Subject: Feed-axis servo motor, 1,500 a year

Hello,

We build machining centres and lease them by the hour, so every repair is on our account. For their feed axes we need an AC servo motor with a built-in encoder: 1.5 kW at 3,000 rpm, 4.8 N m there, 27 N m at peak, and 9 N m held at standstill for long spells. The slides have their own holding brakes. We need 1,500 motors a year and hope to pay about 900 euros each.

The machine side is fixed. The flange is 127 mm square, with a 110 h7 pilot 3 mm high and four 9 mm holes on a 145 mm circle. Our pulleys fit a 1:10 taper, 16 mm at the large end and 28 mm long, with a 5 x 6.5 Woodruff key and an M10 x 1.25 thread. The shaft end stands 58 mm out. A belt pulls up to 400 N across the taper, and up to 200 N acts along the shaft either way.

Our amplifier is of the 200 V class and gives 40 A at peak. It supplies 5 V to the encoder and expects 100,000 counts a turn over a serial link. Both cables end in MIL-DTL-5015 shell 22 plugs, four contacts for power and nineteen for signals, and come in on one side.

Way covers pass close by. Apart from the connector side, the body must stay within 130 mm square. It may reach 355 mm behind the mounting face, and the receptacles 115 mm from the shaft axis. One fitter has to lift it, so 20 kg at most.

It works in coolant spray (IP65) and in air up to 40 °C. In our experience the encoder fails first. A fitter must be able to change it with the motor on the machine, reaching it only from the back. Bearings and seals should be standard sizes.

Regards,
Head of fleet engineering

The designer's answer:

**Torque inside a 127 mm square**

1,500 W at 314 rad/s is 4.8 N m, so the rating agrees with itself. The harder figure is the 27 N m peak, from a body that may hardly exceed its own flange.

A 70 mm stator bore and a 68.6 mm rotor over a 140 mm stack need a shear of 27 / (2π x 0.0343² x 0.14) = 26 kPa at the rotor's surface at peak, and under 5 kPa at rated torque. A rotor 10 mm slimmer would have less inertia. At the same shear it needs a 192 mm stack, and the body grows from 320 to 372 mm, past the 355 mm limit. I keep the larger rotor.

The usual layout puts the stator in an aluminium housing. A 5 mm wall would have to come off the iron. Eight poles at about 0.8 T in the gap send 0.8 x 22.6 / 2 = 9 T mm through the iron behind the slots. With 11.2 mm there at the middle of a flat, that is 0.8 T. With 8 mm, all that the wall would leave even at the full 130 mm, it is 1.1 T, and each kilogram of that iron loses about twice as much. So there is no housing: the sheets are the outer wall, welded along eight seams between two steel end rings. That also saves a large casting, which helps the price.

Four poles would halve the frequency but need twice the iron behind the slots to stay at 0.8 T, which the square doesn't have. Eight poles mean 200 Hz at full speed, so I pay for thin sheets: 0.35 mm M270-35A. I estimate about 77 W of iron loss, against 150 W with 0.5 mm sheets of a commoner grade. The difference decides whether the encoder survives.

There are 36 slots. With eight poles the cogging repeats every 5°, so the magnets sit in four rows, each turned 1.25° on from the last. Moulded spacers between the rows carry fingers that set this pitch, so nobody has to measure it. The 32 magnets are 3.7 mm thick. At 3,000 rpm each pulls outward with 0.02 x 0.032 x 314² = 63 N, or 0.1 MPa over its face, which glue and a 0.5 mm glass band hold easily. The running gap is 0.7 mm.

Each coil has eight turns of six 0.8 mm wires. I estimate 0.79 N m an ampere, so the peak takes 34 A rms and the voltage at full speed is 0.79 x 314 / √3 = 143 V. Six turns would ask for 45 A, more than the amplifier has. Ten would reach 179 V and leave little to drive current with. Holding 9 N m takes 11.4 A through 3.0 mm² of copper, or 3.8 A/mm². Stopped at the worst angle, one phase carries 11.4 x √2 = 16 A, or 5.3 A/mm²; how hot it gets has to be worked out.

**Shaft and bearings**

The belt pulls 32 mm ahead of the mounting face. The bearings' centres lie 19.5 and 240 mm behind it, so the front one carries 400 x 272 / 220.5 = 493 N and the rear one 93 N. The front is a 6205, the rear a 6204.

The front bearing is the fixed one. The rear floats under a wave washer of 130 N, because shaft and housing grow differently. That washer alone would give way to the 200 N along the shaft, so a steel keeper clamps the front outer ring and a circlip holds the inner one. A greased O-ring stops the floating ring from creeping; at a tenth of squeeze it should drag far less than the washer pushes. With 493 N across and 330 N along, the 6205 (14 kN) lasts about 24,000 hours at 3,000 rpm without a pause.

The shaft is C45, turned and ground. Its worst section is at the Woodruff seat, where a 10.3 mm circle is left under the slot. That circle alone would see 16 x 27,000 / (π x 10.3³) = 126 MPa at peak. C45 yields in shear near 200 MPa. Fatigue from reversing torque, with the slot's notch and the belt's bending, must be calculated before release.

**Brackets, joints and water**

Both brackets and the encoder cover are A356 castings. Iron would add at least 3.5 kg and could take the motor past 20 kg. At 1,500 a year a gravity die pays; a pressure die would be harder to repay within 900 euros. The sheets are another matter: 400 a motor is 600,000 a year, which justifies a progressive die.

Sheet thickness varies, so a welded stack has no exact length. I weld on 4 mm end rings and then face them to 3 mm, for 146 mm over both, with registers cut true to the bore. The brackets' spigots have 0.05 mm of play on the radius in these. Four M6 x 220 bolts run from notches in the rear bracket, through the stack, into about 15 mm of thread in the front bracket.

O-rings seal the housing joints and both ends of each bolt hole, and a lip seal guards the shaft. Between the sheets only 0.3 mm of resin and paint keeps coolant out.

**An encoder on a hot motor**

A code disc straight on the motor shaft would save two bearings. But the disc sits 274 mm behind the fixed bearing. If the shaft runs 30 K hotter than its housing, it grows 0.1 mm, a third of the 0.3 mm gap to the sensor. The fitter would also have to set that gap on the machine. So the encoder is a unit with its own two 688 bearings, driven through an Oldham coupling with 0.4 mm of float on each side of its disc.

The disc has 2,500 lines, each divided by forty, for 100,000 counts. Its track is centred within 3 µm; at 20 mm radius that still leaves an error of about two counts, once a turn.

I estimate 77 °C at the boards in 40 °C air, with an alarm at 85 °C. Nothing insulates the encoder from the bracket.

**Leads and connectors**

Three phase leads and an earth lead, 2.5 mm² each, run up inside the rear bracket. The bearing hub continues as a cast sleeve between them and the shaft. The receptacle's solder cups hang 13 mm below its flange, too deep for the bracket's pad, so an 18.5 mm spacer lifts it. The height limit would allow about 29 mm. A gasket cut to suit the flange would not be a standard seal, so each receptacle sits on a 36 x 1.5 O-ring in a groove.

The signal receptacle sits on the cover. Its harness loops nearly once round the encoder, so the cover can be drawn off before the plug is pulled.

**Putting together and taking apart**

The magnets are glued on unmagnetised, and the rotor is magnetised once it is banded and balanced. It goes into the front bracket first. The stator then slides down two guide rods while the shaft's rear centre is held, or the magnets would pull it against the bore. Rear bracket, bolts, power receptacle, encoder and cover follow.

To change an encoder, the fitter undoes four cover screws, two plugs and three encoder screws, all from the back. Direct current then holds the rotor while the new encoder stores its zero, so the axis must be free to move a little. With the brake open, only that current keeps a vertical slide from falling on someone, so the fitter's instructions must have him fix a prop close under such a slide before he releases the brake, strong enough to catch it.

**Against the brief**

- Speed, 4.8, 9 and 27 N m: to be tested; the windings are sized for them.
- Amplifier: 34 A rms of 40 A and 143 V, estimated; to be tested. The buyer must say whether the 40 A is rms. If it is the crest, it gives only 22 N m, and a larger amplifier is needed.
- Flange, pilot, taper, key, thread and plugs: met, 127 mm square, four 9 mm holes on 145 mm, 109.98 x 3, 1:10 on 16 x 28, 5 x 6.5, M10 x 1.25, 58 mm out, shell 22.
- Shaft loads: met by calculation for the bearings; not yet shown for the shaft's fatigue.
- 130 mm square: met, 127.6 mm over the weld beads.
- Length: met, 320 mm. Receptacles: met, 103.9 mm from the axis.
- Mass: estimated at 16 to 18 kg; to be weighed.
- 100,000 counts: met by the disc and its division; the 5 V supply and the serial link are to be tested with the amplifier.
- IP65: to be tested, with sealed plugs fitted. The resin skin is the weak spot. If it leaks, it must be thicker; the square leaves 1.2 mm a side.
- 40 °C air: to be tested. The encoder has only about 8 K in hand; if they are used up, an insulating ring must go under its foot.
- Encoder change from the back: met for access; the zero setting is to be tried on a machine.
- Standard bearings and seals: met for bearings, lip seal and O-rings, with those under the receptacles. Taking the rear bracket off the stator means unsoldering the power receptacle, and a burnt winding means a new stator.
- 900 euros: not costed; quotes are needed before release. The missing housing, the gravity dies and the sheet die serve it.

Still open: the shaft is earthed only through its bearings, so stray amplifier currents could pit them. It needs an earthing ring or bearings with ceramic balls, which aren't in the model yet.

design.py (build123d, millimetres) builds the pieces and their assembly, and ends with product, the parts list, where each made piece names the folder of its shop programs. Part 1 of 3:

FILE: design.py
"""AC servo motor, 1.5 kW at 3000 rpm, with a frameless welded stator and an optical encoder.

The shaft lies along x with the mounting face at x = 0 and the connectors on top.
Each piece is built about its own Z, which becomes x; its Y points to the connectors.
"""
from math import cos, radians, sin, tan

from build123d import *


# ---------------------------------------------------------------- stations along the shaft
STATOR_X = 43
RING_T = 3  # as faced; the welded stator is milled to its length within 0.05
STACK_L = 140
STACK_X = STATOR_X + RING_T
REAR_X = STACK_X + STACK_L + RING_T
REAR_L = 73
COVER_X = REAR_X + REAR_L
COVER_L = 58
POWER_X, SIGNAL_X = 235, 299

# ---------------------------------------------------------------- body section
HALF = 63.5
LOBE = 40  # half the width of a side, over its two lobes
LOBE_R, LOBE_RUN_OUT = 5, 0.5
DIAGONAL = 64.5  # from the axis to the floor of a corner relief
RELIEF_R = 4
SCREW_CIRCLE_R = 66
BOLT_ANGLE, COVER_SCREW_ANGLE = 30, 60
BOLT_HOLE, BOLT_L = 6.6, 220
BOLT_RING, BOLT_RING_SEAT = (7, 1), (9, 0.75)  # O-rings that keep water from the stack's bolt holes; bore and cord, diameter and depth
DOWEL, DOWEL_ANGLE = (4, 10), 240  # ISO 2338, clocks each bracket to the stator
DOWEL_REAMED, DOWEL_DRILL, DOWEL_HOLE = 3.98, 3.8, 4.3  # in the bracket, and in the end ring
WELD_AT, WELD_W, WELD_ROOT, WELD_CROWN = 24.5, 10, 0.9, 0.3
SKIN_T = 0.3  # varnish, filler and paint over the edges of the sheets
AXIS_Z = HALF + WELD_CROWN
EDGE_BREAK = 0.3  # chamfer where a cut face meets the outside

# ---------------------------------------------------------------- castings
SIDE_DRAFT, DRAFT, CORE_DRAFT = 0.6, 1, 2
STOCK = 1
LEAD_IN = 0.5
SPIGOT_R, SPIGOT_L, SPIGOT_PLAY = 58, 2.5, 0.05  # play on the radius
REGISTER_LEAD_IN = 0.3
DOWEL_DEPTH = DOWEL[1] - SPIGOT_L
CAVITY_R = 55
GRIP_R, GRIP_L = CAVITY_R + STOCK, 15  # bored with a bracket's bearing seat, to hold it by for its other end
CORD, CORD_GROOVE_W, CORD_GROOVE_DEPTH = 1.5, 2, 1.15
JOINT_RING_BORE = 118
JOINT_RING_R = (JOINT_RING_BORE + CORD) / 2
RIB_T = 4

# ---------------------------------------------------------------- front bracket
FLANGE_T, FLANGE_CORNER_R = 11, 82.5
FLANGE_HOLE, FLANGE_CIRCLE_R = 9, 72.5
PILOT_R, PILOT_H, PILOT_W = 54.99, 3, 5  # 110 h7 register of the 127 frame
FRONT_FLOOR, FRONT_HUB_R, FRONT_RIB_TOP, FRONT_CORE_R = 9, 35, 15, 13.2
SEAL = (22, 35, 7)  # DIN 3760 bore, outside, width
FRONT_BEARING = (25, 33.6, 52, 15)  # 6205: bore, over the inner ring, outside, width
FRONT_BEARING_X = 12
KEEPER_X = FRONT_BEARING_X + FRONT_BEARING[3]
FRONT_HUB_TOP = KEEPER_X - 0.15  # the outer ring stands proud, so that the keeper clamps it
KEEPER_T, KEEPER_BORE, KEEPER_CIRCLE_R = 5, 45, 30.5
KEEPER_SCREW_SEAT, KEEPER_COUNTERBORE, BONDED_SEAL_T = 8, 8, 1
BOLT_THREAD_DEPTH, BOLT_COUNTERSINK = 19, 6.6
BEARING_PLAY = 0.01  # H7 seats, on the radius
LOCK_WASHER = (4.1, 7, 1.2)  # DIN 7980 4: bore, outside, thickness

# ---------------------------------------------------------------- rear bracket, from its joint face
NOTCH_Z, NOTCH_FLOOR, NOTCH_SIDE, NOTCH_R = 57, 51.5, 26.5, 5
REAR_BEARING = (20, 28.6, 47, 14)  # 6204
REAR_BEARING_Z, WAVE_GAP = 44, 1.5
WAVE_WASHER = (39, 46.4, 0.5, 4)  # bore, outside, strip, waves; 2.5 high when free, 130 N in its gap
REAR_SHOULDER_Z = REAR_BEARING_Z + REAR_BEARING[3] + WAVE_GAP
REAR_HUB_Z, REAR_FLOOR_Z, REAR_RIB_Z = 42, 63, 55
GUARD_R, GUARD_T, GUARD_Z = 29.5, 3, 6  # the hub runs on into the coil ends as a sleeve that keeps the leads off the shaft
COUPLING_WAY_R = 18
ENCODER_SEAT_Z, ENCODER_PILOT_R, ENCODER_PILOT_L = 71, 32, 4.5  # the pilot centres the encoder before the coupling meets
COVER_SPIGOT_R, COVER_SPIGOT_L, COVER_SPIGOT_W = 56.25, 5, 4
COVER_RING_BORE, COVER_RING_Z = 110, REAR_L + 2.4
CREEP_RING_BORE, CREEP_RING_Z = 46.5, REAR_BEARING_Z + REAR_BEARING[3] / 2  # keeps the floating ring from turning
CREEP_GROOVE_DEPTH = 1.33  # greased and squeezed a tenth, the O-ring drags under 30 N
PAD_W, PAD_TOP, PAD_FROM = 46, 64, 22
LEAD_HOLE = 25
EARTH_AT, EARTH_SEAT_Z = (42, 215), 52  # radius and angle
BUSH_AT, BUSH_HOLE = (47.5, 295), 6
COVER_THREAD_DEPTH, HOUSING_THREAD_DEPTH, EARTH_THREAD_DEPTH = 11, 9.5, 8.5

# ---------------------------------------------------------------- encoder cover, from its joint face
COVER_FLANGE_T = 10
OCTAGON_END = 51
OCTAGON_FLATS, OCTAGON_FLAT_SLOPE = 63, 4.2
OCTAGON_CORNERS, OCTAGON_CORNER_SLOPE = 64, 7
SCREW_RELIEF = 52.5
BOSS_R, BOSS_EDGE, COVER_END_WALL = 57.5, 1.5, 3.5
BASE_W, BASE_R, POWER_TOP, SIGNAL_TOP = 43, 3.5, 82.5, 72
BASE_BORE, SPACER_BORE_DEPTH, SPACER_RING_BORE = 33, 9, 30
SPACER_EDGE = 0.6
BASE_EDGE = 0.8  # cast bevel where the signal base meets the cover's end face
SPACER_RING_R = (SPACER_RING_BORE + CORD) / 2

# ---------------------------------------------------------------- receptacles: MIL-DTL-5015 box mount, shell 22
SHELL_D, SHELL_H, SHELL_BORE, SHELL_NOSE_L = 34.9, 19, 31, 2
SHELL_PITCH, SHELL_THREAD_DEPTH, SHELL_TURNS = 25.4 / 18, 0.7, 10  # the barrel's 1 3/8-18 UNEF thread is drawn as rings
SHELL_FLANGE, SHELL_FLANGE_T, SHELL_HOLES, SHELL_HOLE = 41.3, 2.4, 31.75, 3.2
SHELL_TAIL_D, SHELL_TAIL_L, INSERT_D, CUP_L = 31.6, 8, 28.5, 5
RECEPTACLE_RING_BORE = 36  # its groove lies between the base's bore and the screws
RECEPTACLE_RING_R = (RECEPTACLE_RING_BORE + CORD) / 2
SPACER_H = POWER_TOP - PAD_TOP
BASE_THREAD_DEPTH = 9.6

# ---------------------------------------------------------------- rating plate and label
PLATE_X, PLATE_SIZE, PLATE_T = 207.7, (36, 36), 0.3
LABEL_X, LABEL_SIZE, LABEL_T = 233.7, (14, 39), 0.2

# ---------------------------------------------------------------- stator: 36 slots for 8 poles
SHEET_T = 0.35  # thin sheets keep the iron cool at 200 Hz, and the encoder with it
SHEETS = round(STACK_L / SHEET_T)
SLOTS = 36
SLOT_PITCH = 360 / SLOTS
BORE_R, TOOTH_W, TOOTH_TIP, SLOT_MOUTH = 35, 3.2, 0.9, 1.8
SLOT_TOP, SLOT_FLOOR, SLOT_R = BORE_R + TOOTH_TIP, 52, 0.5
LINER_T, LINER_L, LINER_BEND_R, SLOT_PLAY = 0.25, STACK_L + 2 * RING_T, 0.3, 0.03
LINER_EDGE = SLOT_TOP + SLOT_PLAY  # the liner reaches the tooth tips
WEDGE_T, WEDGE_LAP, FILM_GAP = 0.25, 2.5, 0.01  # the wedge is a cap whose legs lap inside the liner
WEDGE_INSET, WEDGE_END = SLOT_PLAY + LINER_T + FILM_GAP, LINER_EDGE + WEDGE_LAP
LEG_L = LINER_L + 2
INNER_TIER, OUTER_TIER = (38.6, 45), (45.4, 51.8)
RISER = 0.9 * SLOT_PITCH  # the angle that a coil takes where it leaves its slot
PAPER = (22, 8, 0.35)  # between neighbouring coil ends of one tier: length, width, thickness
OVERHANG = 20
FIRST_SLOT_ANGLE = 90

# ---------------------------------------------------------------- rotor
POLES, ROWS, ROW_SKEW = 8, 4, 1.25
CORE_R, CORE_BORE_R, CORE_L = 30, 15, STACK_L / 2
CORE_HOLE, CORE_HOLE_CIRCLE_R = 8, 23
MAGNET_R, MAGNET_ARC, GLUE_LINE = 33.8, 37, 0.05
ROW_GAP, ROW_SPACER = 1.2, (CORE_R + 0.1, MAGNET_R - 0.2)
FINGER_T, FINGER_W, FINGER_L = 2, 4, 3  # on both faces of a row spacer, between the magnets
GROOVE_W, GROOVE_FLOOR, TONGUE_PLAY = 3, CORE_R - 1.5, 0.1
GROOVE_ANGLES = (90 - ROW_SKEW, 180, 270 + ROW_SKEW)  # from the keyway, one for each row spacer
MAGNET_L = 34
BAND_R = 34.3
BALANCE_R, BALANCE_T = 33, 5
ROTOR_KEY = (8, 7, 125)  # DIN 6885 A
ROTOR_KEY_DEPTH, CORE_KEYWAY_W, CORE_KEYWAY_TO = 4, ROTOR_KEY[0] + 0.02, 18.3

# ---------------------------------------------------------------- shaft: 1:10 taper 16 x 28 with M10 x 1.25
SHAFT_OUT, TIP_D, TIP_L, TIP_PITCH = 58, 10, 12, 1.25
TIP_RELIEF_D, TIP_RELIEF_W = 8.2, 2.5
TAPER_D, TAPER_L, TAPER = 16, 28, 1 / 10
TAPER_X = -SHAFT_OUT + TIP_L
DRAW_UP = 2  # from the cone to the shoulder, so that a hub seats on the cone alone
SHOULDER_X = TAPER_X + TAPER_L + DRAW_UP
WOODRUFF = (5, 6.5, 16)  # DIN 6888 width, height, diameter
WOODRUFF_X, WOODRUFF_DEPTH, WOODRUFF_SEAT_W = -27, 4.8, 4.98  # P9 seat; the key passes a hub's keyway 9.3 from the axis
JOURNAL_GRIP, CORE_GRIP, BALANCE_GRIP = 0.0025, 0.015, 0.03  # interference on the radius
CLIP = (23.9, 30, 1.2, 1.3, 4.4)  # DIN 471 25: groove, outside, thickness, groove width, lug
ROTOR_CLIP, ROTOR_CLIP_X = (28.6, 35.6, 1.5, 1.6, 5), STACK_X + STACK_L + BALANCE_T + 0.2  # DIN 471 30
COLLAR_R, COLLAR_L = 18, 5
REAR_BEARING_X = REAR_X + REAR_BEARING_Z
STUB_R, STUB_X, STUB_FLAT, STUB_FLAT_L = 4, REAR_BEARING_X + REAR_BEARING[3] + 2, 3.5, 6
STUB_PLAY = 0.015  # on the radius, in the coupling's H8 bores
STUB_FIT_R = STUB_R - STUB_PLAY
CENTRE_DEPTH = 2.8  # 60 degree centres in both ends

# ---------------------------------------------------------------- encoder, from the foot of its housing
ENCODER_X = REAR_X + ENCODER_SEAT_Z
COUPLING_D, HUB_L, TENON_W, TENON_H, SET_SCREW_Z = 20, 7, 5, 3, 2.5
COUPLING_GAP = 0.4  # end float on each side of the coupling's disc; each hub lies against a shoulder
COUPLING_DISC_X = STUB_X + HUB_L + COUPLING_GAP
COUPLING_END = COUPLING_DISC_X + 2 * HUB_L + COUPLING_GAP
STUB_L = HUB_L - 0.2
SHAFT_END = STUB_X + STUB_L
SMALL_STUB_R, SMALL_FLAT, SMALL_SHOULDER_Z = 3, 2.5, COUPLING_END - ENCODER_X
ENCODER_SHAFT_Z = SMALL_SHOULDER_Z - STUB_L
HOUSING_FLANGE_R, HOUSING_FLANGE_T, HOUSING_CIRCLE_R = 43, 4, 38.5
HOUSING_R, HOUSING_CAVITY_R, HOUSING_H, TABLE_T = 34, 29, 30, 4
HOUSING_HUB_R, HOUSING_HUB_Z, HOUSING_CORE_R = 12, 12.5, 6.1
SMALL_BEARING = (8, 10.6, 16, 5)  # 688
SMALL_BEARING_Z, SMALL_SPACER_L, SMALL_WAVE_GAP = 14, 4, 1
SMALL_WAVE_WASHER = (13, 15.8, 0.2, 3)  # 1.5 high when free, 14 N in its gap
SMALL_SPACER, SMALL_EDGE = (7, SMALL_BEARING[2] / 2 - 0.05), 0.2
SMALL_BEARING_END = SMALL_BEARING_Z + 2 * SMALL_BEARING[3] + SMALL_SPACER_L + SMALL_WAVE_GAP
SMALL_CLIP = (7.6, 9.6, 0.8, 0.9, 0)  # snap ring without lugs
BOARD_SCREW_R, BOARD_SCREW_ANGLE, BOARD_THREAD_DEPTH = 30, 90, 7.5
KEY_HOLE_ANGLE, KEY_HOLE_Z, WALL_HOLE = 0, SMALL_SHOULDER_Z - SET_SCREW_Z, BUSH_HOLE
LAMP_AT, LAMP_WIRE_Z = (20, 180), 12
LAMP_D, LAMP_H, LAMP_RIM_D, LAMP_RIM_T, LAMP_LEAD_L = 4.7, 6, 5.4, 0.5, 4  # TO-46 can with a lens
LAMP_TUBE_R, LAMP_TUBE_L, LAMP_HOOD_H = 4, 5.5, 2.8
DISC_R, DISC_BORE_R, DISC_T, DISC_Z = 25, 6, 1.5, HOUSING_H + 4
DISC_SEAT_R, DISC_SEAT_T, DISC_PLAY = 10, 1.8, 0.1  # play in which the disc's track is centred
SENSOR, SENSOR_GAP = (5, 5, 0.9), 0.3  # the gap lies between the disc's chrome and the sensor's window
DETECTOR_Z = DISC_Z + DISC_T + SENSOR_GAP + SENSOR[2]
DUST_RING_R, DUST_RING_H, DUST_WALL = 33.5, DETECTOR_Z - HOUSING_H, 1.5
BOARD_R, BOARD_T, BOARD_GAP = 34.5, 1.6, 8
BOARD_HOLE = 3.7  # the boards shift 0.35 on their screws, to bring the sensor on to the track
MAIN_Z = DETECTOR_Z + BOARD_T + BOARD_GAP
STACKER_AT, STACKER_WAYS = (28.5, 135), 5  # two rows, outside the disc
STACKER_PITCH, STACKER_PIN, STACKER_HOLE = 2.54, 0.64, 1
SOCKET_R, SOCKET_PITCH, SOCKET_DEPTH, SOCKET_H = 31, 2, 6, 5.5  # JST PH, side entry
SOCKETS = {"Signal": (7, 30), "Lamp": (2, LAMP_AT[1]), "Thermal": (2, 270)}  # ways and angle

# ---------------------------------------------------------------- turned contours, as (radius, z)
FRONT_FACE = [(PILOT_R - PILOT_W - 1, -PILOT_H), (PILOT_R - LEAD_IN, -PILOT_H), (PILOT_R, LEAD_IN - PILOT_H),
              (PILOT_R, 0), (FLANGE_CORNER_R + 1, 0)]
SEAL_BORE = [(SEAL[1] / 2 + LEAD_IN, 0), (SEAL[1] / 2, LEAD_IN), (SEAL[1] / 2, SEAL[2]), (14.5, SEAL[2])]
FRONT_SEAT_R = FRONT_BEARING[2] / 2 + BEARING_PLAY
FRONT_BORE = [(FRONT_HUB_R + 2, FRONT_HUB_TOP), (FRONT_SEAT_R + LEAD_IN, FRONT_HUB_TOP), (FRONT_SEAT_R, FRONT_HUB_TOP - LEAD_IN),
              (FRONT_SEAT_R, FRONT_BEARING_X), (KEEPER_BORE / 2, FRONT_BEARING_X), (KEEPER_BORE / 2, 9.5),
              (SEAL_BORE[-1][0], 9.5), SEAL_BORE[-1]]
REAR_SEAT_R = REAR_BEARING[2] / 2 + BEARING_PLAY
REAR_BORE = [(REAR_SEAT_R + 1.4, REAR_HUB_Z - 4), (REAR_SEAT_R, REAR_HUB_Z + 1), (REAR_SEAT_R, REAR_SHOULDER_Z),
             (COUPLING_WAY_R, REAR_SHOULDER_Z), (COUPLING_WAY_R, ENCODER_SEAT_Z - ENCODER_PILOT_L)]
REAR_TOP = REAR_L + COVER_SPIGOT_L
REAR_FACE = [(COVER_SPIGOT_R - COVER_SPIGOT_W, REAR_TOP), (COVER_SPIGOT_R - LEAD_IN, REAR_TOP),
             (COVER_SPIGOT_R, REAR_TOP - LEAD_IN), (COVER_SPIGOT_R, REAR_L), (76, REAR_L)]
ENCODER_SEAT = [REAR_FACE[0], (REAR_FACE[0][0], ENCODER_SEAT_Z), (ENCODER_PILOT_R + LEAD_IN, ENCODER_SEAT_Z),
                (ENCODER_PILOT_R, ENCODER_SEAT_Z - LEAD_IN), (ENCODER_PILOT_R, REAR_BORE[-1][1]), REAR_BORE[-1]]
REGISTER = [(SPIGOT_R + REGISTER_LEAD_IN, RING_T), (SPIGOT_R, RING_T - REGISTER_LEAD_IN), (SPIGOT_R, 0)]
COVER_BORE_R = COVER_SPIGOT_R + SPIGOT_PLAY
COVER_MOUTH = [(COVER_BORE_R + 0.6, 0), (COVER_BORE_R, 1), (COVER_BORE_R, COVER_SPIGOT_L + 1),
               (COVER_BORE_R - 2, COVER_SPIGOT_L + 3)]
HOUSING_FOOT = [(HOUSING_CAVITY_R - 1, 0.2 - ENCODER_PILOT_L), (ENCODER_PILOT_R - 0.45, 0.2 - ENCODER_PILOT_L),
                (ENCODER_PILOT_R - SPIGOT_PLAY, 0.6 - ENCODER_PILOT_L), (ENCODER_PILOT_R - SPIGOT_PLAY, 0),
                (HOUSING_FLANGE_R, 0), (HOUSING_FLANGE_R, HOUSING_FLANGE_T + 0.5), (HOUSING_FLANGE_R + 2, HOUSING_FLANGE_T + 0.5)]
SMALL_SEAT_R = SMALL_BEARING[2] / 2 + BEARING_PLAY
HOUSING_BORE = [(SMALL_SEAT_R + 0.3, HOUSING_H), (SMALL_SEAT_R, HOUSING_H - 0.3), (SMALL_SEAT_R, SMALL_BEARING_Z),
                (SMALL_SPACER[0], SMALL_BEARING_Z), (SMALL_SPACER[0], HOUSING_HUB_Z - 1)]

FRONT_JOURNAL_R = FRONT_BEARING[0] / 2 + JOURNAL_GRIP
REAR_JOURNAL_R = REAR_BEARING[0] / 2 + JOURNAL_GRIP
CORE_SEAT_R = CORE_BORE_R + CORE_GRIP
BALANCE_BORE_R = CORE_SEAT_R - BALANCE_GRIP
COLLAR_X, CORE_SEAT_END = STACK_X - BALANCE_T - COLLAR_L, ROTOR_CLIP_X + ROTOR_CLIP[3] + 2.2
SHAFT_FRONT = [(TIP_D / 2 - 1, -SHAFT_OUT), (TIP_D / 2, 1 - SHAFT_OUT), (TIP_D / 2, TAPER_X),
               ((TAPER_D - TAPER * TAPER_L) / 2, TAPER_X), (TAPER_D / 2, TAPER_X + TAPER_L), (TAPER_D / 2, SHOULDER_X),
               (SEAL[0] / 2 - 0.8, SHOULDER_X), (SEAL[0] / 2, SHOULDER_X + 2), (SEAL[0] / 2, 8),
               (FRONT_JOURNAL_R - LEAD_IN, 8), (FRONT_JOURNAL_R, 8 + LEAD_IN), (FRONT_JOURNAL_R, KEEPER_X),
               (15.5, KEEPER_X), (15.5, COLLAR_X), (COLLAR_R - LEAD_IN, COLLAR_X), (COLLAR_R, COLLAR_X + LEAD_IN),
               (COLLAR_R, COLLAR_X + COLLAR_L)]
SHAFT_REAR = [(STUB_R - 0.4, SHAFT_END), (STUB_FIT_R, SHAFT_END - 0.4), (STUB_FIT_R, STUB_X),
              (REAR_JOURNAL_R - LEAD_IN, STUB_X), (REAR_JOURNAL_R, STUB_X - 1), (REAR_JOURNAL_R, REAR_BEARING_X),
              (13, REAR_BEARING_X), (13, CORE_SEAT_END + 2), (CORE_SEAT_R - LEAD_IN, CORE_SEAT_END + 2),
              (CORE_SEAT_R, CORE_SEAT_END), (CORE_SEAT_R, COLLAR_X + COLLAR_L), SHAFT_FRONT[-1]]
SMALL_JOURNAL_R = SMALL_BEARING[0] / 2 + JOURNAL_GRIP
ENCODER_SHAFT = [(SMALL_STUB_R - 0.4, ENCODER_SHAFT_Z), (SMALL_STUB_R - STUB_PLAY, ENCODER_SHAFT_Z + 0.4),
                 (SMALL_STUB_R - STUB_PLAY, SMALL_SHOULDER_Z), (SMALL_JOURNAL_R - 0.3, SMALL_SHOULDER_Z),
                 (SMALL_JOURNAL_R, SMALL_SHOULDER_Z + 0.5),
                 (SMALL_JOURNAL_R, SMALL_BEARING_END), (5, SMALL_BEARING_END), (5, DISC_Z - DISC_SEAT_T),
                 (DISC_SEAT_R, DISC_Z - DISC_SEAT_T), (DISC_SEAT_R, DISC_Z)]
DISC_PILOT = [(DISC_BORE_R - DISC_PLAY - 0.3, DISC_Z + DISC_T), (DISC_BORE_R - DISC_PLAY, DISC_Z + DISC_T - 0.3),
              (DISC_BORE_R - DISC_PLAY, DISC_Z), (DISC_SEAT_R, DISC_Z)]


def joint_face(z, way):
    """The spigot and face that a bracket turns to the stator; way is the direction in which the spigot points."""
    r, top = SPIGOT_R - SPIGOT_PLAY, z + way * SPIGOT_L
    return [(CAVITY_R - 1, top), (r - LEAD_IN, top), (r, top - way * LEAD_IN), (r, z), (76, z)]


def grip_bore(z, way):
    top = z + way * SPIGOT_L
    return [(GRIP_R, top), (GRIP_R, top - way * GRIP_L), (CAVITY_R - 1, top - way * (GRIP_L + 2))]


# ---------------------------------------------------------------- places
def polar(r, angle):
    return r * cos(radians(angle)), r * sin(radians(angle))


def circle_of(r, count, first=0):
    return [polar(r, first + k * 360 / count) for k in range(count)]


BOLTS = circle_of(SCREW_CIRCLE_R, 4, BOLT_ANGLE)
COVER_SCREWS = circle_of(SCREW_CIRCLE_R, 4, COVER_SCREW_ANGLE)
DOWEL_AT = polar(SCREW_CIRCLE_R, DOWEL_ANGLE)
FLANGE_HOLES = circle_of(FLANGE_CIRCLE_R, 4, 45)
KEEPER_SCREWS = circle_of(KEEPER_CIRCLE_R, 4, 45)
CORE_HOLES = circle_of(CORE_HOLE_CIRCLE_R, POLES, 180 / POLES)
HOUSING_SCREWS = circle_of(HOUSING_CIRCLE_R, 3)
BOARD_SCREWS = circle_of(BOARD_SCREW_R, 3, BOARD_SCREW_ANGLE)
SHELL_SCREWS = [(i * SHELL_HOLES / 2, j * SHELL_HOLES / 2) for i, j in ((1, 1), (-1, 1), (-1, -1), (1, -1))]
STACKER_POSTS = [tuple(Vector(STACKER_AT[0] + row * STACKER_PITCH / 2, ((STACKER_WAYS - 1) / 2 - k) * STACKER_PITCH).rotate(Axis.Z, STACKER_AT[1]))[:2]
                 for k in range(STACKER_WAYS) for row in (-1, 1)]
POWER_CONTACTS = circle_of(6.8, 4, 45)
SIGNAL_CONTACTS = [(0, 0), *circle_of(5.3, 6), *circle_of(10.3, 12, 15)]
COARSE_PITCH = {3: 0.5, 4: 0.7, 6: 1}


def top_plane(height, z):
    """A face on the connector side of a casting."""
    return Plane((0, height, z), x_dir=(1, 0, 0), z_dir=(0, 1, 0))


def wall_plane(r, angle, z):
    """A plane that looks outward from a round wall."""
    return Plane((*polar(r, angle), z), x_dir=(0, 0, 1), z_dir=(*polar(1, angle), 0))


# ---------------------------------------------------------------- sketches and cutters
def half_section(points):
    """A closed contour of (radius, z), ready to revolve about Z."""
    with BuildSketch(Plane.XZ) as contour:
        Polygon(*points, align=None)
    return contour.sketch


def cored_section(points, *roundings):
    """The contour of a cast room; each rounding is a height and the radius of the corners there."""
    with BuildSketch(Plane.XZ) as contour:
        Polygon(*points, align=None)
        for floor, radius in roundings:
            fillet([v for v in contour.vertices() if v.X > 0 and abs(v.Y - floor) < 0.01], radius)
    return contour.sketch


def closed_to(contour, z):
    """A turned contour closed through the air at height z: the metal that the lathe takes off."""
    return half_section([*contour, (contour[-1][0], z), (contour[0][0], z)])


def closed_to_axis(contour):
    return half_section([*contour, (0, contour[-1][1]), (0, contour[0][1])])


def annulus(inner, outer, z=0):
    with BuildSketch(Plane.XY.offset(z)) as ring:
        Circle(outer)
        Circle(inner, mode=Mode.SUBTRACT)
    return ring.sketch


def disc(r, z=0, at=((0, 0),)):
    with BuildSketch(Plane.XY.offset(z)) as discs:
        with Locations(*at):
            Circle(r)
    return discs.sketch


def square(half, z=0, turn=0):
    with BuildSketch(Plane.XY.offset(z)) as shape:
        Rectangle(2 * half, 2 * half, rotation=turn)
    return shape.sketch


def lobed(z=0, inset=0):
    """The body's section with its eight lobes and four corner reliefs; the side flats still trim the lobes."""
    side, lobe = HALF + LOBE_RUN_OUT - inset, LOBE - inset
    foot = (DIAGONAL - inset) / cos(radians(45)) - lobe
    quarter = [Vector(side, lobe), Vector(foot, lobe), Vector(lobe, foot), Vector(lobe, side)]
    with BuildSketch(Plane.XY.offset(z)) as shape:
        Polygon(*[corner.rotate(Axis.Z, 90 * k) for k in range(4) for corner in quarter], align=None)
        fillet(shape.vertices().sort_by_distance((0, 0, 0))[8:], LOBE_R - inset)
        fillet(shape.vertices().sort_by_distance((0, 0, 0))[:8], RELIEF_R + inset)
    return shape.sketch


def lobe_pockets(floor, radius, z, sides):
    """Rounded corners that open one lobe of each side; sides holds 1, -1 or both."""
    size = 24
    with BuildSketch(Plane.XY.offset(z)) as pockets:
        with PolarLocations(0, 4):
            with Locations(*[(floor + size / 2, side * (NOTCH_SIDE + size / 2)) for side in sides]):
                RectangleRounded(size, size, radius)
    return pockets.sketch


def ribs(inner, outer, count, z, first):
    with BuildSketch(Plane.XY.offset(z)) as spokes:
        with PolarLocations((inner + outer) / 2, count, first):
            Rectangle(outer - inner, RIB_T)
    return spokes.sketch


def tap_drill_depth(d, depth):
    return depth + 2 * COARSE_PITCH[d]


def tapped_hole(d, depth):
    """A blind coarse thread below z = 0, with the tap drill's hole and point under it."""
    r, floor = (d - COARSE_PITCH[d]) / 2, -tap_drill_depth(d, depth)
    with BuildPart() as hole:
        revolve(half_section([(0, 0), (d / 2, 0), (d / 2, -depth), (r, -depth), (r, floor),
                              (0, floor - r / tan(radians(70)))]), Axis.Z)
    return hole.part


def dowel_hole():
    """A reamed seat below z = 0, with the drill's hole and point under it."""
    r, floor = DOWEL_DRILL / 2, -DOWEL_DEPTH - 1
    with BuildPart() as hole:
        revolve(half_section([(0, 0), (DOWEL_REAMED / 2 + 0.3, 0), (DOWEL_REAMED / 2, -0.3), (DOWEL_REAMED / 2, -DOWEL_DEPTH),
                              (r, -DOWEL_DEPTH), (r, floor), (0, floor - r / tan(radians(70)))]), Axis.Z)
    return hole.part


def face_outline(piece, plane):
    """The outline of the widest face that a piece has in a plane."""
    faces = [face for face in piece.faces().filter_by(plane) if abs(plane.to_local_coords(face.center()).Z) < 0.01]
    return max((face.outer_wire() for face in faces), key=lambda outline: outline.length)


# ================================================================ housing
def front_casting():
    length = STATOR_X + 2 * STOCK
    spigot_top = STATOR_X + SPIGOT_L + STOCK
    with BuildPart() as casting:
        extrude(disc(FLANGE_CORNER_R, -STOCK), FLANGE_T + STOCK, taper=DRAFT)
        extrude(lobed(-STOCK), length, taper=SIDE_DRAFT)
        at_flange = casting.edges().filter_by_position(Axis.Z, FLANGE_T - 0.01, FLANGE_T + 0.01)
        fillet(at_flange.sort_by(SortBy.LENGTH)[-1], 1)
        at_flange = casting.edges().filter_by_position(Axis.Z, FLANGE_T - 0.01, FLANGE_T + 0.01)
        fillet(at_flange.sort_by(SortBy.LENGTH)[:-1], 1.5)
        extrude(square(HALF, -STOCK), length, taper=SIDE_DRAFT, mode=Mode.INTERSECT)
        extrude(disc(SPIGOT_R + STOCK, STATOR_X), SPIGOT_L + STOCK, taper=CORE_DRAFT)
        extrude(disc(PILOT_R + STOCK, -STOCK), -PILOT_H, taper=CORE_DRAFT)
        recess = [(0, -PILOT_H - STOCK), (PILOT_R - PILOT_W, -PILOT_H - STOCK), (PILOT_R - PILOT_W - 0.7, 0), (0, 0)]
        revolve(cored_section(recess, (0, 1.5)), Axis.Z, mode=Mode.SUBTRACT)
        # room for the coil ends, round the bearing hub
        lean = tan(radians(CORE_DRAFT))
        room = [(FRONT_HUB_R + 19 * lean, FRONT_FLOOR), (CAVITY_R - 37 * lean, FRONT_FLOOR), (CAVITY_R, spigot_top),
                (0, spigot_top), (0, 0), (FRONT_CORE_R - 13 * lean, 0), (FRONT_CORE_R, FRONT_BEARING_X + STOCK),
                (FRONT_SEAT_R - 1.6, FRONT_BEARING_X + STOCK), (FRONT_SEAT_R - STOCK, KEEPER_X + STOCK), (FRONT_HUB_R, KEEPER_X + STOCK)]
        revolve(cored_section(room, (FRONT_FLOOR, 3), (FRONT_BEARING_X + STOCK, 1.5)), Axis.Z, mode=Mode.SUBTRACT)
        extrude(ribs(FRONT_HUB_R - 2, CAVITY_R + 1, 4, FRONT_FLOOR - 1, 0), FRONT_RIB_TOP - FRONT_FLOOR + 1, taper=3)
    return casting.part


def make_front_bracket():
    with BuildPart() as bracket:
        add(front_casting())
        revolve(closed_to(FRONT_FACE, -10), Axis.Z, mode=Mode.SUBTRACT)
        revolve(closed_to(joint_face(STATOR_X, 1), STATOR_X + 10), Axis.Z, mode=Mode.SUBTRACT)
        revolve(closed_to(grip_bore(STATOR_X, 1), STATOR_X + 10), Axis.Z, mode=Mode.SUBTRACT)
        revolve(closed_to_axis(SEAL_BORE), Axis.Z, mode=Mode.SUBTRACT)
        revolve(closed_to_axis([(FRONT_BORE[0][0], KEEPER_X + 3), *FRONT_BORE]), Axis.Z, mode=Mode.SUBTRACT)
        extrude(annulus(JOINT_RING_R - CORD_GROOVE_W / 2, JOINT_RING_R + CORD_GROOVE_W / 2, STATOR_X),
                -CORD_GROOVE_DEPTH, mode=Mode.SUBTRACT)
        extrude(disc(FLANGE_HOLE / 2, 0, FLANGE_HOLES), FLANGE_T + 2, mode=Mode.SUBTRACT)
        extrude(disc(4.5 / 2, 0, KEEPER_SCREWS), KEEPER_X, mode=Mode.SUBTRACT)
        extrude(disc(KEEPER_COUNTERBORE / 2, 0, KEEPER_SCREWS), KEEPER_SCREW_SEAT, mode=Mode.SUBTRACT)
        with Locations(*[(x, y, STATOR_X) for x, y in BOLTS]):
            add(tapped_hole(6, BOLT_THREAD_DEPTH), mode=Mode.SUBTRACT)
        extrude(disc(BOLT_RING_SEAT[0] / 2, STATOR_X, BOLTS), -BOLT_RING_SEAT[1], mode=Mode.SUBTRACT)
        extrude(disc(BOLT_COUNTERSINK / 2, STATOR_X - BOLT_RING_SEAT[1], BOLTS), -1, taper=45, mode=Mode.SUBTRACT)
        with Locations((*DOWEL_AT, STATOR_X)):
            add(dowel_hole(), mode=Mode.SUBTRACT)
        # edge breaks: flange, joint face, inside of the pilot, and the mouths of the holes
        for z in (0, STATOR_X):
            chamfer(face_outline(bracket, Plane.XY.offset(z)).edges(), EDGE_BREAK)
        chamfer(bracket.faces().sort_by(Axis.Z)[0].inner_wires()[0].edges(), EDGE_BREAK)
        for z, inward in ((0, 1), (FLANGE_T, -1)):
            extrude(disc(FLANGE_HOLE / 2 + EDGE_BREAK, z, FLANGE_HOLES), inward, taper=45, mode=Mode.SUBTRACT)
        extrude(disc(KEEPER_COUNTERBORE / 2 + EDGE_BREAK, 0, KEEPER_SCREWS), 1, taper=45, mode=Mode.SUBTRACT)
    return bracket.part


def rear_casting():
    parting, mouth = REAR_L + STOCK, -SPIGOT_L - STOCK
    with BuildPart() as casting:
        extrude(lobed(parting), -parting - STOCK, taper=SIDE_DRAFT)
        extrude(square(HALF, parting), -parting - STOCK, taper=SIDE_DRAFT, mode=Mode.INTERSECT)
        with BuildSketch(Plane.XY.offset(parting)):
            with Locations((0, PAD_TOP - 3)):
                Rectangle(PAD_W, 9.4)
        extrude(amount=PAD_FROM - parting, taper=DRAFT)
        extrude(disc(SPIGOT_R + STOCK, 0), mouth, taper=CORE_DRAFT)
        extrude(disc(COVER_SPIGOT_R + STOCK, parting), COVER_SPIGOT_L, taper=CORE_DRAFT)
        recess_r, seat = ENCODER_SEAT[0][0] - STOCK, ENCODER_SEAT_Z + STOCK
        recess = [(0, REAR_TOP + STOCK), (recess_r, REAR_TOP + STOCK), (recess_r - 0.3, seat), (0, seat)]
        revolve(cored_section(recess, (seat, 1.5)), Axis.Z, mode=Mode.SUBTRACT)
        # room for the coil ends and leads, round the bearing hub and its guard sleeve
        lean, funnel, guard_bore = tan(radians(CORE_DRAFT)), REAR_HUB_Z - 3, GUARD_R - GUARD_T
        room = [(0, mouth), (CAVITY_R, mouth), (CAVITY_R - 66 * lean, REAR_FLOOR_Z),
                (GUARD_R + (REAR_FLOOR_Z - GUARD_Z) * lean, REAR_FLOOR_Z), (GUARD_R, GUARD_Z), (guard_bore, GUARD_Z),
                (guard_bore - (funnel - GUARD_Z) * lean, funnel), (REAR_SEAT_R - STOCK, REAR_HUB_Z),
                (REAR_SEAT_R - 1.6, REAR_SHOULDER_Z - STOCK), (COUPLING_WAY_R - 1.2, REAR_SHOULDER_Z - STOCK),
                (COUPLING_WAY_R - 1.7, ENCODER_SEAT_Z + STOCK), (0, ENCODER_SEAT_Z + STOCK)]
        revolve(cored_section(room, (REAR_FLOOR_Z, 3), (REAR_SHOULDER_Z - STOCK, 1.5), (GUARD_Z, 1)), Axis.Z, mode=Mode.SUBTRACT)
        extrude(ribs(GUARD_R - 2, CAVITY_R + 1, 3, REAR_FLOOR_Z + 1, 0), REAR_RIB_Z - REAR_FLOOR_Z - 1, taper=3)
        extrude(disc(5.5, REAR_FLOOR_Z + 1, HOUSING_SCREWS), -8, taper=3)
        extrude(disc(6, REAR_FLOOR_Z + 1, [polar(*EARTH_AT)]), EARTH_SEAT_Z - STOCK - REAR_FLOOR_Z - 1, taper=3)
    return casting.part


def make_rear_bracket():
    with BuildPart() as bracket:
        add(rear_casting())
        revolve(closed_to(joint_face(0, -1), -10), Axis.Z, mode=Mode.SUBTRACT)
        revolve(closed_to(grip_bore(0, -1), -10), Axis.Z, mode=Mode.SUBTRACT)
        revolve(closed_to_axis(REAR_BORE), Axis.Z, mode=Mode.SUBTRACT)
        revolve(closed_to(REAR_FACE, REAR_TOP + 5), Axis.Z, mode=Mode.SUBTRACT)
        revolve(closed_to_axis([(ENCODER_SEAT[0][0], REAR_TOP + 5), *ENCODER_SEAT[1:]]), Axis.Z, mode=Mode.SUBTRACT)
        extrude(annulus(COVER_SPIGOT_R - CORD_GROOVE_DEPTH, COVER_SPIGOT_R + 1, COVER_RING_Z),
                CORD_GROOVE_W / 2, both=True, mode=Mode.SUBTRACT)
        extrude(annulus(JOINT_RING_R - CORD_GROOVE_W / 2, JOINT_RING_R + CORD_GROOVE_W / 2),
                CORD_GROOVE_DEPTH, mode=Mode.SUBTRACT)
        extrude(disc(REAR_SEAT_R + CREEP_GROOVE_DEPTH, CREEP_RING_Z), CORD_GROOVE_W / 2, both=True, mode=Mode.SUBTRACT)
        # through bolts, with their heads in open notches
        extrude(lobe_pockets(NOTCH_FLOOR, NOTCH_R, NOTCH_Z, [1]), REAR_L - NOTCH_Z, mode=Mode.SUBTRACT)
        extrude(disc(BOLT_HOLE / 2, 0, BOLTS), NOTCH_Z, mode=Mode.SUBTRACT)
        extrude(disc(BOLT_RING_SEAT[0] / 2, 0, BOLTS), BOLT_RING_SEAT[1], mode=Mode.SUBTRACT)
        with Locations(Plane((*DOWEL_AT, 0), z_dir=(0, 0, -1))):
            add(dowel_hole(), mode=Mode.SUBTRACT)
        with Locations(*[(x, y, REAR_L) for x, y in COVER_SCREWS]):
            add(tapped_hole(4, COVER_THREAD_DEPTH), mode=Mode.SUBTRACT)
        with Locations(*[(x, y, ENCODER_SEAT_Z) for x, y in HOUSING_SCREWS]):
            add(tapped_hole(4, HOUSING_THREAD_DEPTH), mode=Mode.SUBTRACT)
        extrude(disc(BUSH_HOLE / 2, ENCODER_SEAT_Z, [polar(*BUSH_AT)]), -13, mode=Mode.SUBTRACT)
        # bare seat for the earth lug
        extrude(disc(7, EARTH_SEAT_Z, [polar(*EARTH_AT)]), -2, mode=Mode.SUBTRACT)
        with Locations(Plane((*polar(*EARTH_AT), EARTH_SEAT_Z), z_dir=(0, 0, -1))):
            add(tapped_hole(4, EARTH_THREAD_DEPTH), mode=Mode.SUBTRACT)
        # seat of the power spacer
        with Locations(top_plane(PAD_TOP, POWER_X - REAR_X)):
            Box(PAD_W + 4, 60, 5, align=(Align.CENTER, Align.CENTER, Align.MIN), mode=Mode.SUBTRACT)
            Cylinder(LEAD_HOLE / 2, 14, align=(Align.CENTER, Align.CENTER, Align.MAX), mode=Mode.SUBTRACT)
            with Locations(*SHELL_SCREWS):
                add(tapped_hole(3, BASE_THREAD_DEPTH), mode=Mode.SUBTRACT)
        # edge breaks: the notches' outer corners, both end faces, and the pad
        corner = Vector(HALF, NOTCH_SIDE, (NOTCH_Z + REAR_L) / 2)
        chamfer([bracket.edges().sort_by_distance(corner.rotate(Axis.Z, 90 * k))[0] for k in range(4)], EDGE_BREAK)
        planes = (Plane.XY, Plane.XY.offset(REAR_L), top_plane(PAD_TOP, 0))
        chamfer([edge for plane in planes for edge in face_outline(bracket, plane).edges()], EDGE_BREAK)
    return bracket.part


def cover_casting():
    signal_z = SIGNAL_X - COVER_X
    base_front, end = signal_z - BASE_W / 2, COVER_L + STOCK
    with BuildPart() as octagon:
        extrude(square(OCTAGON_FLATS, COVER_FLANGE_T), OCTAGON_END - COVER_FLANGE_T, taper=OCTAGON_FLAT_SLOPE)
        extrude(square(OCTAGON_CORNERS, COVER_FLANGE_T, 45), OCTAGON_END - COVER_FLANGE_T,
                taper=OCTAGON_CORNER_SLOPE, mode=Mode.INTERSECT)
        fillet(octagon.faces().sort_by(Axis.Z)[-1].edges(), 1)
        extrude(lobe_pockets(SCREW_RELIEF, RELIEF_R, COVER_FLANGE_T, [1]), OCTAGON_END, taper=-DRAFT, mode=Mode.SUBTRACT)
        extrude(lobe_pockets(SCREW_RELIEF, RELIEF_R, COVER_FLANGE_T, [-1]), OCTAGON_END, taper=-DRAFT, mode=Mode.SUBTRACT)
    with BuildPart() as base:
        with BuildSketch(Plane.XY.offset(base_front - 1)):
            with Locations((0, SIGNAL_TOP + 1.9)):
                Rectangle(BASE_W + 0.6, 24, align=(Align.CENTER, Align.MAX))
        extrude(amount=end - base_front + 1, taper=DRAFT)
        split(bisect_by=Plane((0, PAD_TOP - 2, base_front), z_dir=(0, -tan(radians(CORE_DRAFT)), 1)))
        fillet([e for e in base.faces().sort_by(Axis.Z)[0].edges() if abs(e.center().X) > 1], BASE_R)
        chamfer([e for e in base.faces().sort_by(Axis.Z)[-1].edges() if abs(e.center().X) > 1], BASE_EDGE + STOCK)
    edge_z = COVER_L - BOSS_EDGE
    edge_r = BOSS_R - (edge_z - OCTAGON_END) * tan(radians(CORE_DRAFT))
    with BuildPart() as casting:
        extrude(lobed(-STOCK), COVER_FLANGE_T + STOCK, taper=DRAFT)
        extrude(square(HALF, -STOCK), COVER_FLANGE_T + STOCK, taper=DRAFT, mode=Mode.INTERSECT)
        add(octagon.part)
        revolve(closed_to_axis([(BOSS_R, OCTAGON_END), (edge_r, edge_z), (edge_r - BOSS_EDGE - STOCK, end)]), Axis.Z)
        with BuildSketch(Plane.XY.offset(-STOCK)):
            with Locations((0, PAD_TOP)):
                Rectangle(PAD_W + 1, 12, align=(Align.CENTER, Align.MAX))
        extrude(amount=OCTAGON_END - 1.5 + STOCK, taper=DRAFT)
        add(base.part)
        mouth_r, inside = COVER_BORE_R - 0.8, COVER_L - COVER_END_WALL
        room = [(0, -STOCK), (mouth_r, -STOCK), (mouth_r - 56 * tan(radians(CORE_DRAFT)), inside), (0, inside)]
        revolve(cored_section(room, (inside, 2)), Axis.Z, mode=Mode.SUBTRACT)
        with BuildSketch(top_plane(SIGNAL_TOP + 2, signal_z)):
            Circle(BASE_BORE / 2 + 0.3)
        extrude(amount=-25, taper=CORE_DRAFT, mode=Mode.SUBTRACT)
    return casting.part


def make_encoder_cover():
    with BuildPart() as cover:
        add(cover_casting())
        extrude(disc(90), -5, mode=Mode.SUBTRACT)
        extrude(disc(90, COVER_L), 5, mode=Mode.SUBTRACT)
        revolve(closed_to_axis(COVER_MOUTH), Axis.Z, mode=Mode.SUBTRACT)
        extrude(disc(4.5 / 2, 0, COVER_SCREWS), COVER_FLANGE_T, mode=Mode.SUBTRACT)
        with Locations(top_plane(SIGNAL_TOP, SIGNAL_X - COVER_X)):
            Box(50, 50, 5, align=(Align.CENTER, Align.CENTER, Align.MIN), mode=Mode.SUBTRACT)
            with Locations(*SHELL_SCREWS):
                add(tapped_hole(3, BASE_THREAD_DEPTH), mode=Mode.SUBTRACT)
        with BuildSketch(top_plane(SIGNAL_TOP, SIGNAL_X - COVER_X)):
            Circle(RECEPTACLE_RING_R + CORD_GROOVE_W / 2)
            Circle(RECEPTACLE_RING_R - CORD_GROOVE_W / 2, mode=Mode.SUBTRACT)
        extrude(amount=-CORD_GROOVE_DEPTH, mode=Mode.SUBTRACT)
        for plane in (Plane.XY, top_plane(SIGNAL_TOP, 0)):
            chamfer(face_outline(cover, plane).edges(), EDGE_BREAK)
    return cover.part


def make_power_spacer():
    """Its bare foot is clamped on the bracket's bare pad, which earths it; an O-ring seals the joint."""
    with BuildPart() as spacer:
        with BuildSketch():
            RectangleRounded(BASE_W, BASE_W, BASE_R)
        extrude(amount=SPACER_H)
        chamfer(spacer.faces().sort_by(Axis.Z)[-1].edges(), SPACER_EDGE)
        Hole(LEAD_HOLE / 2)
        extrude(disc(BASE_BORE / 2, SPACER_H), -SPACER_BORE_DEPTH, mode=Mode.SUBTRACT)
        extrude(annulus(RECEPTACLE_RING_R - CORD_GROOVE_W / 2, RECEPTACLE_RING_R + CORD_GROOVE_W / 2, SPACER_H),
                -CORD_GROOVE_DEPTH, mode=Mode.SUBTRACT)
        extrude(annulus(SPACER_RING_R - CORD_GROOVE_W / 2, SPACER_RING_R + CORD_GROOVE_W / 2), CORD_GROOVE_DEPTH, mode=Mode.SUBTRACT)
        with Locations(*SHELL_SCREWS):
            Hole(3.4 / 2)
    return spacer.part


def make_tag(size, thickness):
    with BuildPart() as tag:
        with BuildSketch():
            RectangleRounded(*size, 1)
        extrude(amount=thickness)
    return tag.part


def make_rating_plate():
    return make_tag(PLATE_SIZE, PLATE_T)


def make_approval_label():
    return make_tag(LABEL_SIZE, LABEL_T)


def make_bearing_keeper():
    with BuildPart() as keeper:
        extrude(annulus(KEEPER_BORE / 2, FRONT_HUB_R), KEEPER_T)
        with Locations(*KEEPER_SCREWS):
            Hole(4 / 2)
    return keeper.part


# ================================================================ stator
def stator_outline(inset=0):
    """The body's section with eight weld seams, each a crowned bead in a shallow groove."""
    # the beads are laid on by the torch; here they are part of each sheet's outline
    root = WELD_W / 2 - 1.5
    with BuildSketch() as groove:
        Polygon((1, -WELD_W / 2), (1, WELD_W / 2), (0, WELD_W / 2), (-WELD_ROOT, root), (-WELD_ROOT, -root), (0, -WELD_W / 2), align=None)
    with BuildSketch() as bead:
        with BuildLine():
            ThreePointArc((-WELD_ROOT, -root), (WELD_CROWN, 0), (-WELD_ROOT, root))
            Line((-WELD_ROOT, root), (-WELD_ROOT, -root))
        make_face()
    with BuildSketch() as outline:
        add(lobed(inset=inset))
        add(square(HALF - inset), mode=Mode.INTERSECT)
        with PolarLocations(0, 4):
            with Locations((HALF - inset, WELD_AT), (HALF - inset, -WELD_AT)):
                add(groove.sketch, mode=Mode.SUBTRACT)
                add(bead.sketch)
    return outline.sketch


def slot_side(r, inset=0):
    """Half the width of a slot at radius r, between teeth with parallel flanks."""
    half_pitch = radians(SLOT_PITCH / 2)
    return r * tan(half_pitch) - (TOOTH_W / 2 + inset) / cos(half_pitch)


def slot_body(top, inset, radius):
    """A slot from radius top to its floor, inset from the iron, with rounded bottom corners."""
    floor = SLOT_FLOOR - inset
    with BuildSketch() as shape:
        Polygon((top, -slot_side(top, inset)), (floor, -slot_side(floor, inset)),
                (floor, slot_side(floor, inset)), (top, slot_side(top, inset)), align=None)
        fillet(shape.vertices().group_by(Axis.X)[-1], radius)
    return shape.sketch


def slot_cap(inset, depth, radius):
    """The top of a slot as far as the wedge's legs go, from depth under the liner's edge, with rounded top corners."""
    top = LINER_EDGE + depth
    with BuildSketch() as shape:
        Polygon((top, -slot_side(top, inset)), (WEDGE_END, -slot_side(WEDGE_END, inset)),
                (WEDGE_END, slot_side(WEDGE_END, inset)), (top, slot_side(top, inset)), align=None)
        fillet(shape.vertices().group_by(Axis.X)[0], radius)
    return shape.sketch


def slot_outline():
    with BuildSketch() as slot:
        add(slot_body(SLOT_TOP, 0, SLOT_R))
        with Locations((BORE_R, 0)):
            Rectangle(3, SLOT_MOUTH)
    return slot.sketch


def make_lamination():
    with BuildPart() as sheet:
        with BuildSketch():
            add(stator_outline(SKIN_T))
            add(disc(BOLT_HOLE / 2, 0, BOLTS), mode=Mode.SUBTRACT)
            Circle(BORE_R, mode=Mode.SUBTRACT)
            with PolarLocations(0, SLOTS):
                add(slot_outline(), mode=Mode.SUBTRACT)
        extrude(amount=SHEET_T)
    return sheet.part


def make_rear_end_ring():
    """Its face and register are milled after welding, true to the stator's bore; masks keep them bare in the dip and the paint."""
    with BuildPart() as ring:
        extrude(stator_outline(), RING_T)
        chamfer(ring.edges().group_by(Axis.Z)[-1], EDGE_BREAK)
        revolve(closed_to_axis(REGISTER), Axis.Z, mode=Mode.SUBTRACT)
        with Locations(*BOLTS):
            Hole(BOLT_HOLE / 2)
        with Locations(DOWEL_AT):
            Hole(DOWEL_HOLE / 2)
    return ring.part


def make_front_end_ring():
    with BuildPart() as ring:
        add(make_rear_end_ring())
        mirror(about=Plane.XY, mode=Mode.REPLACE)
    return ring.part


def make_stator_skin():
    """The resin that seals the stack from outside: dip varnish, filler and paint, as they cure on the sheets' edges."""
    with BuildPart() as skin:
        with BuildSketch():
            add(stator_outline())
            add(stator_outline(SKIN_T), mode=Mode.SUBTRACT)
        extrude(amount=STACK_L)
    return skin.part

def make_slot_liner():
    with BuildPart() as liner:
        with BuildSketch():
            add(slot_body(LINER_EDGE, SLOT_PLAY, LINER_BEND_R + LINER_T))
            add(slot_body(SLOT_TOP, SLOT_PLAY + LINER_T, LINER_BEND_R), mode=Mode.SUBTRACT)
        extrude(amount=LINER_L / 2, both=True)
    return liner.part


def make_slot_wedge():
    with BuildPart() as wedge:
        with BuildSketch():
            add(slot_cap(WEDGE_INSET, 0, LINER_BEND_R + WEDGE_T))
            add(slot_cap(WEDGE_INSET + WEDGE_T, WEDGE_T, LINER_BEND_R), mode=Mode.SUBTRACT)
        extrude(amount=LINER_L / 2, both=True)
    return wedge.part


def make_phase_paper():
    return make_tag(PAPER[:2], PAPER[2])


def coil_end(tier, first, last, under, over):
    """The bundle that arches from slot first to slot last, between two heights above the legs."""
    foot, span = LEG_L / 2, (last - first) * SLOT_PITCH
    with BuildPart() as arch:
        with BuildSketch(Plane.XZ.rotated((0, 0, first * SLOT_PITCH - RISER / 2))):
            with Locations((tier[0], foot)):
                Rectangle(tier[1] - tier[0], over, align=Align.MIN)
        revolve(axis=Axis.Z, revolution_arc=span + RISER)
        fillet(arch.edges().group_by(Axis.Z)[-1].filter_by(GeomType.LINE), 6)
        with BuildSketch(Plane.XZ.rotated((0, 0, first * SLOT_PITCH + RISER / 2))):
            with Locations((tier[0] - 1, foot)):
                Rectangle(tier[1] - tier[0] + 2, under, align=Align.MIN)
        revolve(axis=Axis.Z, revolution_arc=span - RISER, mode=Mode.SUBTRACT)
    return arch.part


def make_coil(slots, arches):
    with BuildPart() as coil:
        for arch in arches:
            add(arch)
        mirror(about=Plane.XY)
        with BuildSketch():
            with Locations(*[Rot(0, 0, slot * SLOT_PITCH) for slot in slots]):
                add(slot_body(WEDGE_END, WEDGE_INSET, LINER_BEND_R))
                add(slot_cap(WEDGE_INSET + WEDGE_T + FILM_GAP, WEDGE_T + FILM_GAP, LINER_BEND_R))
        extrude(amount=LEG_L / 2, both=True)
    return coil.part


def make_coil_pair():
    return make_coil((0, 1, 4, 5), [coil_end(OUTER_TIER, 1, 4, 2, 11), coil_end(OUTER_TIER, 0, 5, 10.5, OVERHANG)])


def make_single_coil():
    return make_coil((0, 5), [coil_end(INNER_TIER, 0, 5, 10.5, OVERHANG)])


def make_tube(inner, outer, length):
    with BuildPart() as tube:
        extrude(annulus(inner, outer), length)
    return tube.part


def make_thermal_switch():
    with BuildPart() as switch:
        with BuildSketch():
            RectangleRounded(6.5, 15, 1.5)
        extrude(amount=3.5)
    return switch.part


# ================================================================ rotor
def woodruff_centre():
    """Distance of the key's centre from the axis."""
    return TAPER_D / 2 - TAPER / 2 * (TAPER_X + TAPER_L - WOODRUFF_X) - WOODRUFF_DEPTH + WOODRUFF[2] / 2


def make_shaft():
    with BuildPart() as shaft:
        revolve(closed_to_axis([*SHAFT_FRONT, *SHAFT_REAR[-2::-1]]), Axis.Z)
        extrude(annulus(TIP_RELIEF_D / 2, TIP_D, TAPER_X), -TIP_RELIEF_W, mode=Mode.SUBTRACT)
        extrude(annulus(CLIP[0] / 2, COLLAR_R, FRONT_BEARING_X), -CLIP[3], mode=Mode.SUBTRACT)
        extrude(annulus(ROTOR_CLIP[0] / 2, COLLAR_R, ROTOR_CLIP_X), ROTOR_CLIP[3], mode=Mode.SUBTRACT)
        with BuildSketch(Plane.XZ):
            with Locations((woodruff_centre(), WOODRUFF_X)):
                Circle(WOODRUFF[2] / 2)
        extrude(amount=WOODRUFF_SEAT_W / 2, both=True, mode=Mode.SUBTRACT)
        with BuildSketch(top_plane(CORE_BORE_R - ROTOR_KEY_DEPTH, STACK_X + STACK_L / 2)):
            SlotOverall(ROTOR_KEY[2], ROTOR_KEY[0], rotation=90)
        extrude(amount=ROTOR_KEY[1], mode=Mode.SUBTRACT)
        with BuildSketch(top_plane(STUB_FLAT, SHAFT_END)):
            Rectangle(10, 2 * STUB_FLAT_L)
        extrude(amount=1, mode=Mode.SUBTRACT)
        for end, inward in ((-SHAFT_OUT, 1), (SHAFT_END, -1)):
            revolve(half_section([(0, end), (CENTRE_DEPTH * tan(radians(30)), end), (0, end + inward * CENTRE_DEPTH)]),
                    Axis.Z, mode=Mode.SUBTRACT)
    return shaft.part


def sleeve_section(inner, outer, length, edge):
    return half_section([(inner + edge, 0), (outer - edge, 0), (outer, edge), (outer, length - edge), (outer - edge, length),
                         (inner + edge, length), (inner, length - edge), (inner, edge)])


def make_rotor_core():
    with BuildPart() as core:
        revolve(sleeve_section(CORE_BORE_R, CORE_R, CORE_L, LEAD_IN), Axis.Z)
        Box(CORE_KEYWAY_TO, CORE_KEYWAY_W, CORE_L, align=(Align.MIN, Align.CENTER, Align.MIN), mode=Mode.SUBTRACT)
        with Locations(*CORE_HOLES):
            Hole(CORE_HOLE / 2)
        with Locations(*[Rot(0, 0, angle) * Pos(GROOVE_FLOOR, 0) for angle in GROOVE_ANGLES]):
            Box(CORE_R, GROOVE_W, CORE_L, align=(Align.MIN, Align.CENTER, Align.MIN), mode=Mode.SUBTRACT)
    return core.part


def make_balance_plate():
    with BuildPart() as plate:
        revolve(sleeve_section(BALANCE_BORE_R, BALANCE_R, BALANCE_T, LEAD_IN), Axis.Z)
    return plate.part


def make_row_spacer():
    """Its tongue runs in a groove of the core; its fingers space the magnets, and turn each row on from the last."""
    inner, outer = ROW_SPACER
    with BuildPart() as spacer:
        with BuildSketch():
            add(annulus(inner, outer))
            with Locations((GROOVE_FLOOR + 2 * TONGUE_PLAY, 0)):
                Rectangle(3, GROOVE_W - 2 * TONGUE_PLAY, align=(Align.MIN, Align.CENTER))
        extrude(amount=ROW_GAP)
        for face, side in ((0, -1), (ROW_GAP, 1)):
            with BuildSketch(Plane.XY.offset(face)):
                with PolarLocations(inner + GLUE_LINE + FINGER_T / 2, POLES, side * ROW_SKEW / 2):
                    Rectangle(FINGER_T, FINGER_W)
            extrude(amount=side * FINGER_L, taper=DRAFT)
    return spacer.part


def make_magnet():
    with BuildPart() as magnet:
        with BuildSketch(Plane.XZ.rotated((0, 0, -MAGNET_ARC / 2))):
            with Locations((CORE_R + GLUE_LINE, 0)):
                Rectangle(MAGNET_R - CORE_R - 2 * GLUE_LINE, MAGNET_L, align=Align.MIN)
        revolve(axis=Axis.Z, revolution_arc=MAGNET_ARC)
    return magnet.part


def make_rotor_key():
    with BuildPart() as key:
        with BuildSketch(top_plane(0, 0)):
            SlotOverall(ROTOR_KEY[2], ROTOR_KEY[0], rotation=90)
        extrude(amount=ROTOR_KEY[1])
    return key.part


def make_woodruff_key():
    width, height, d = WOODRUFF
    with BuildPart() as key:
        with BuildSketch(Plane.YZ):
            Circle(d / 2)
            with Locations((height - d / 2, 0)):
                Rectangle(d, d, align=(Align.MIN, Align.CENTER), mode=Mode.SUBTRACT)
        extrude(amount=width / 2, both=True)
    return key.part
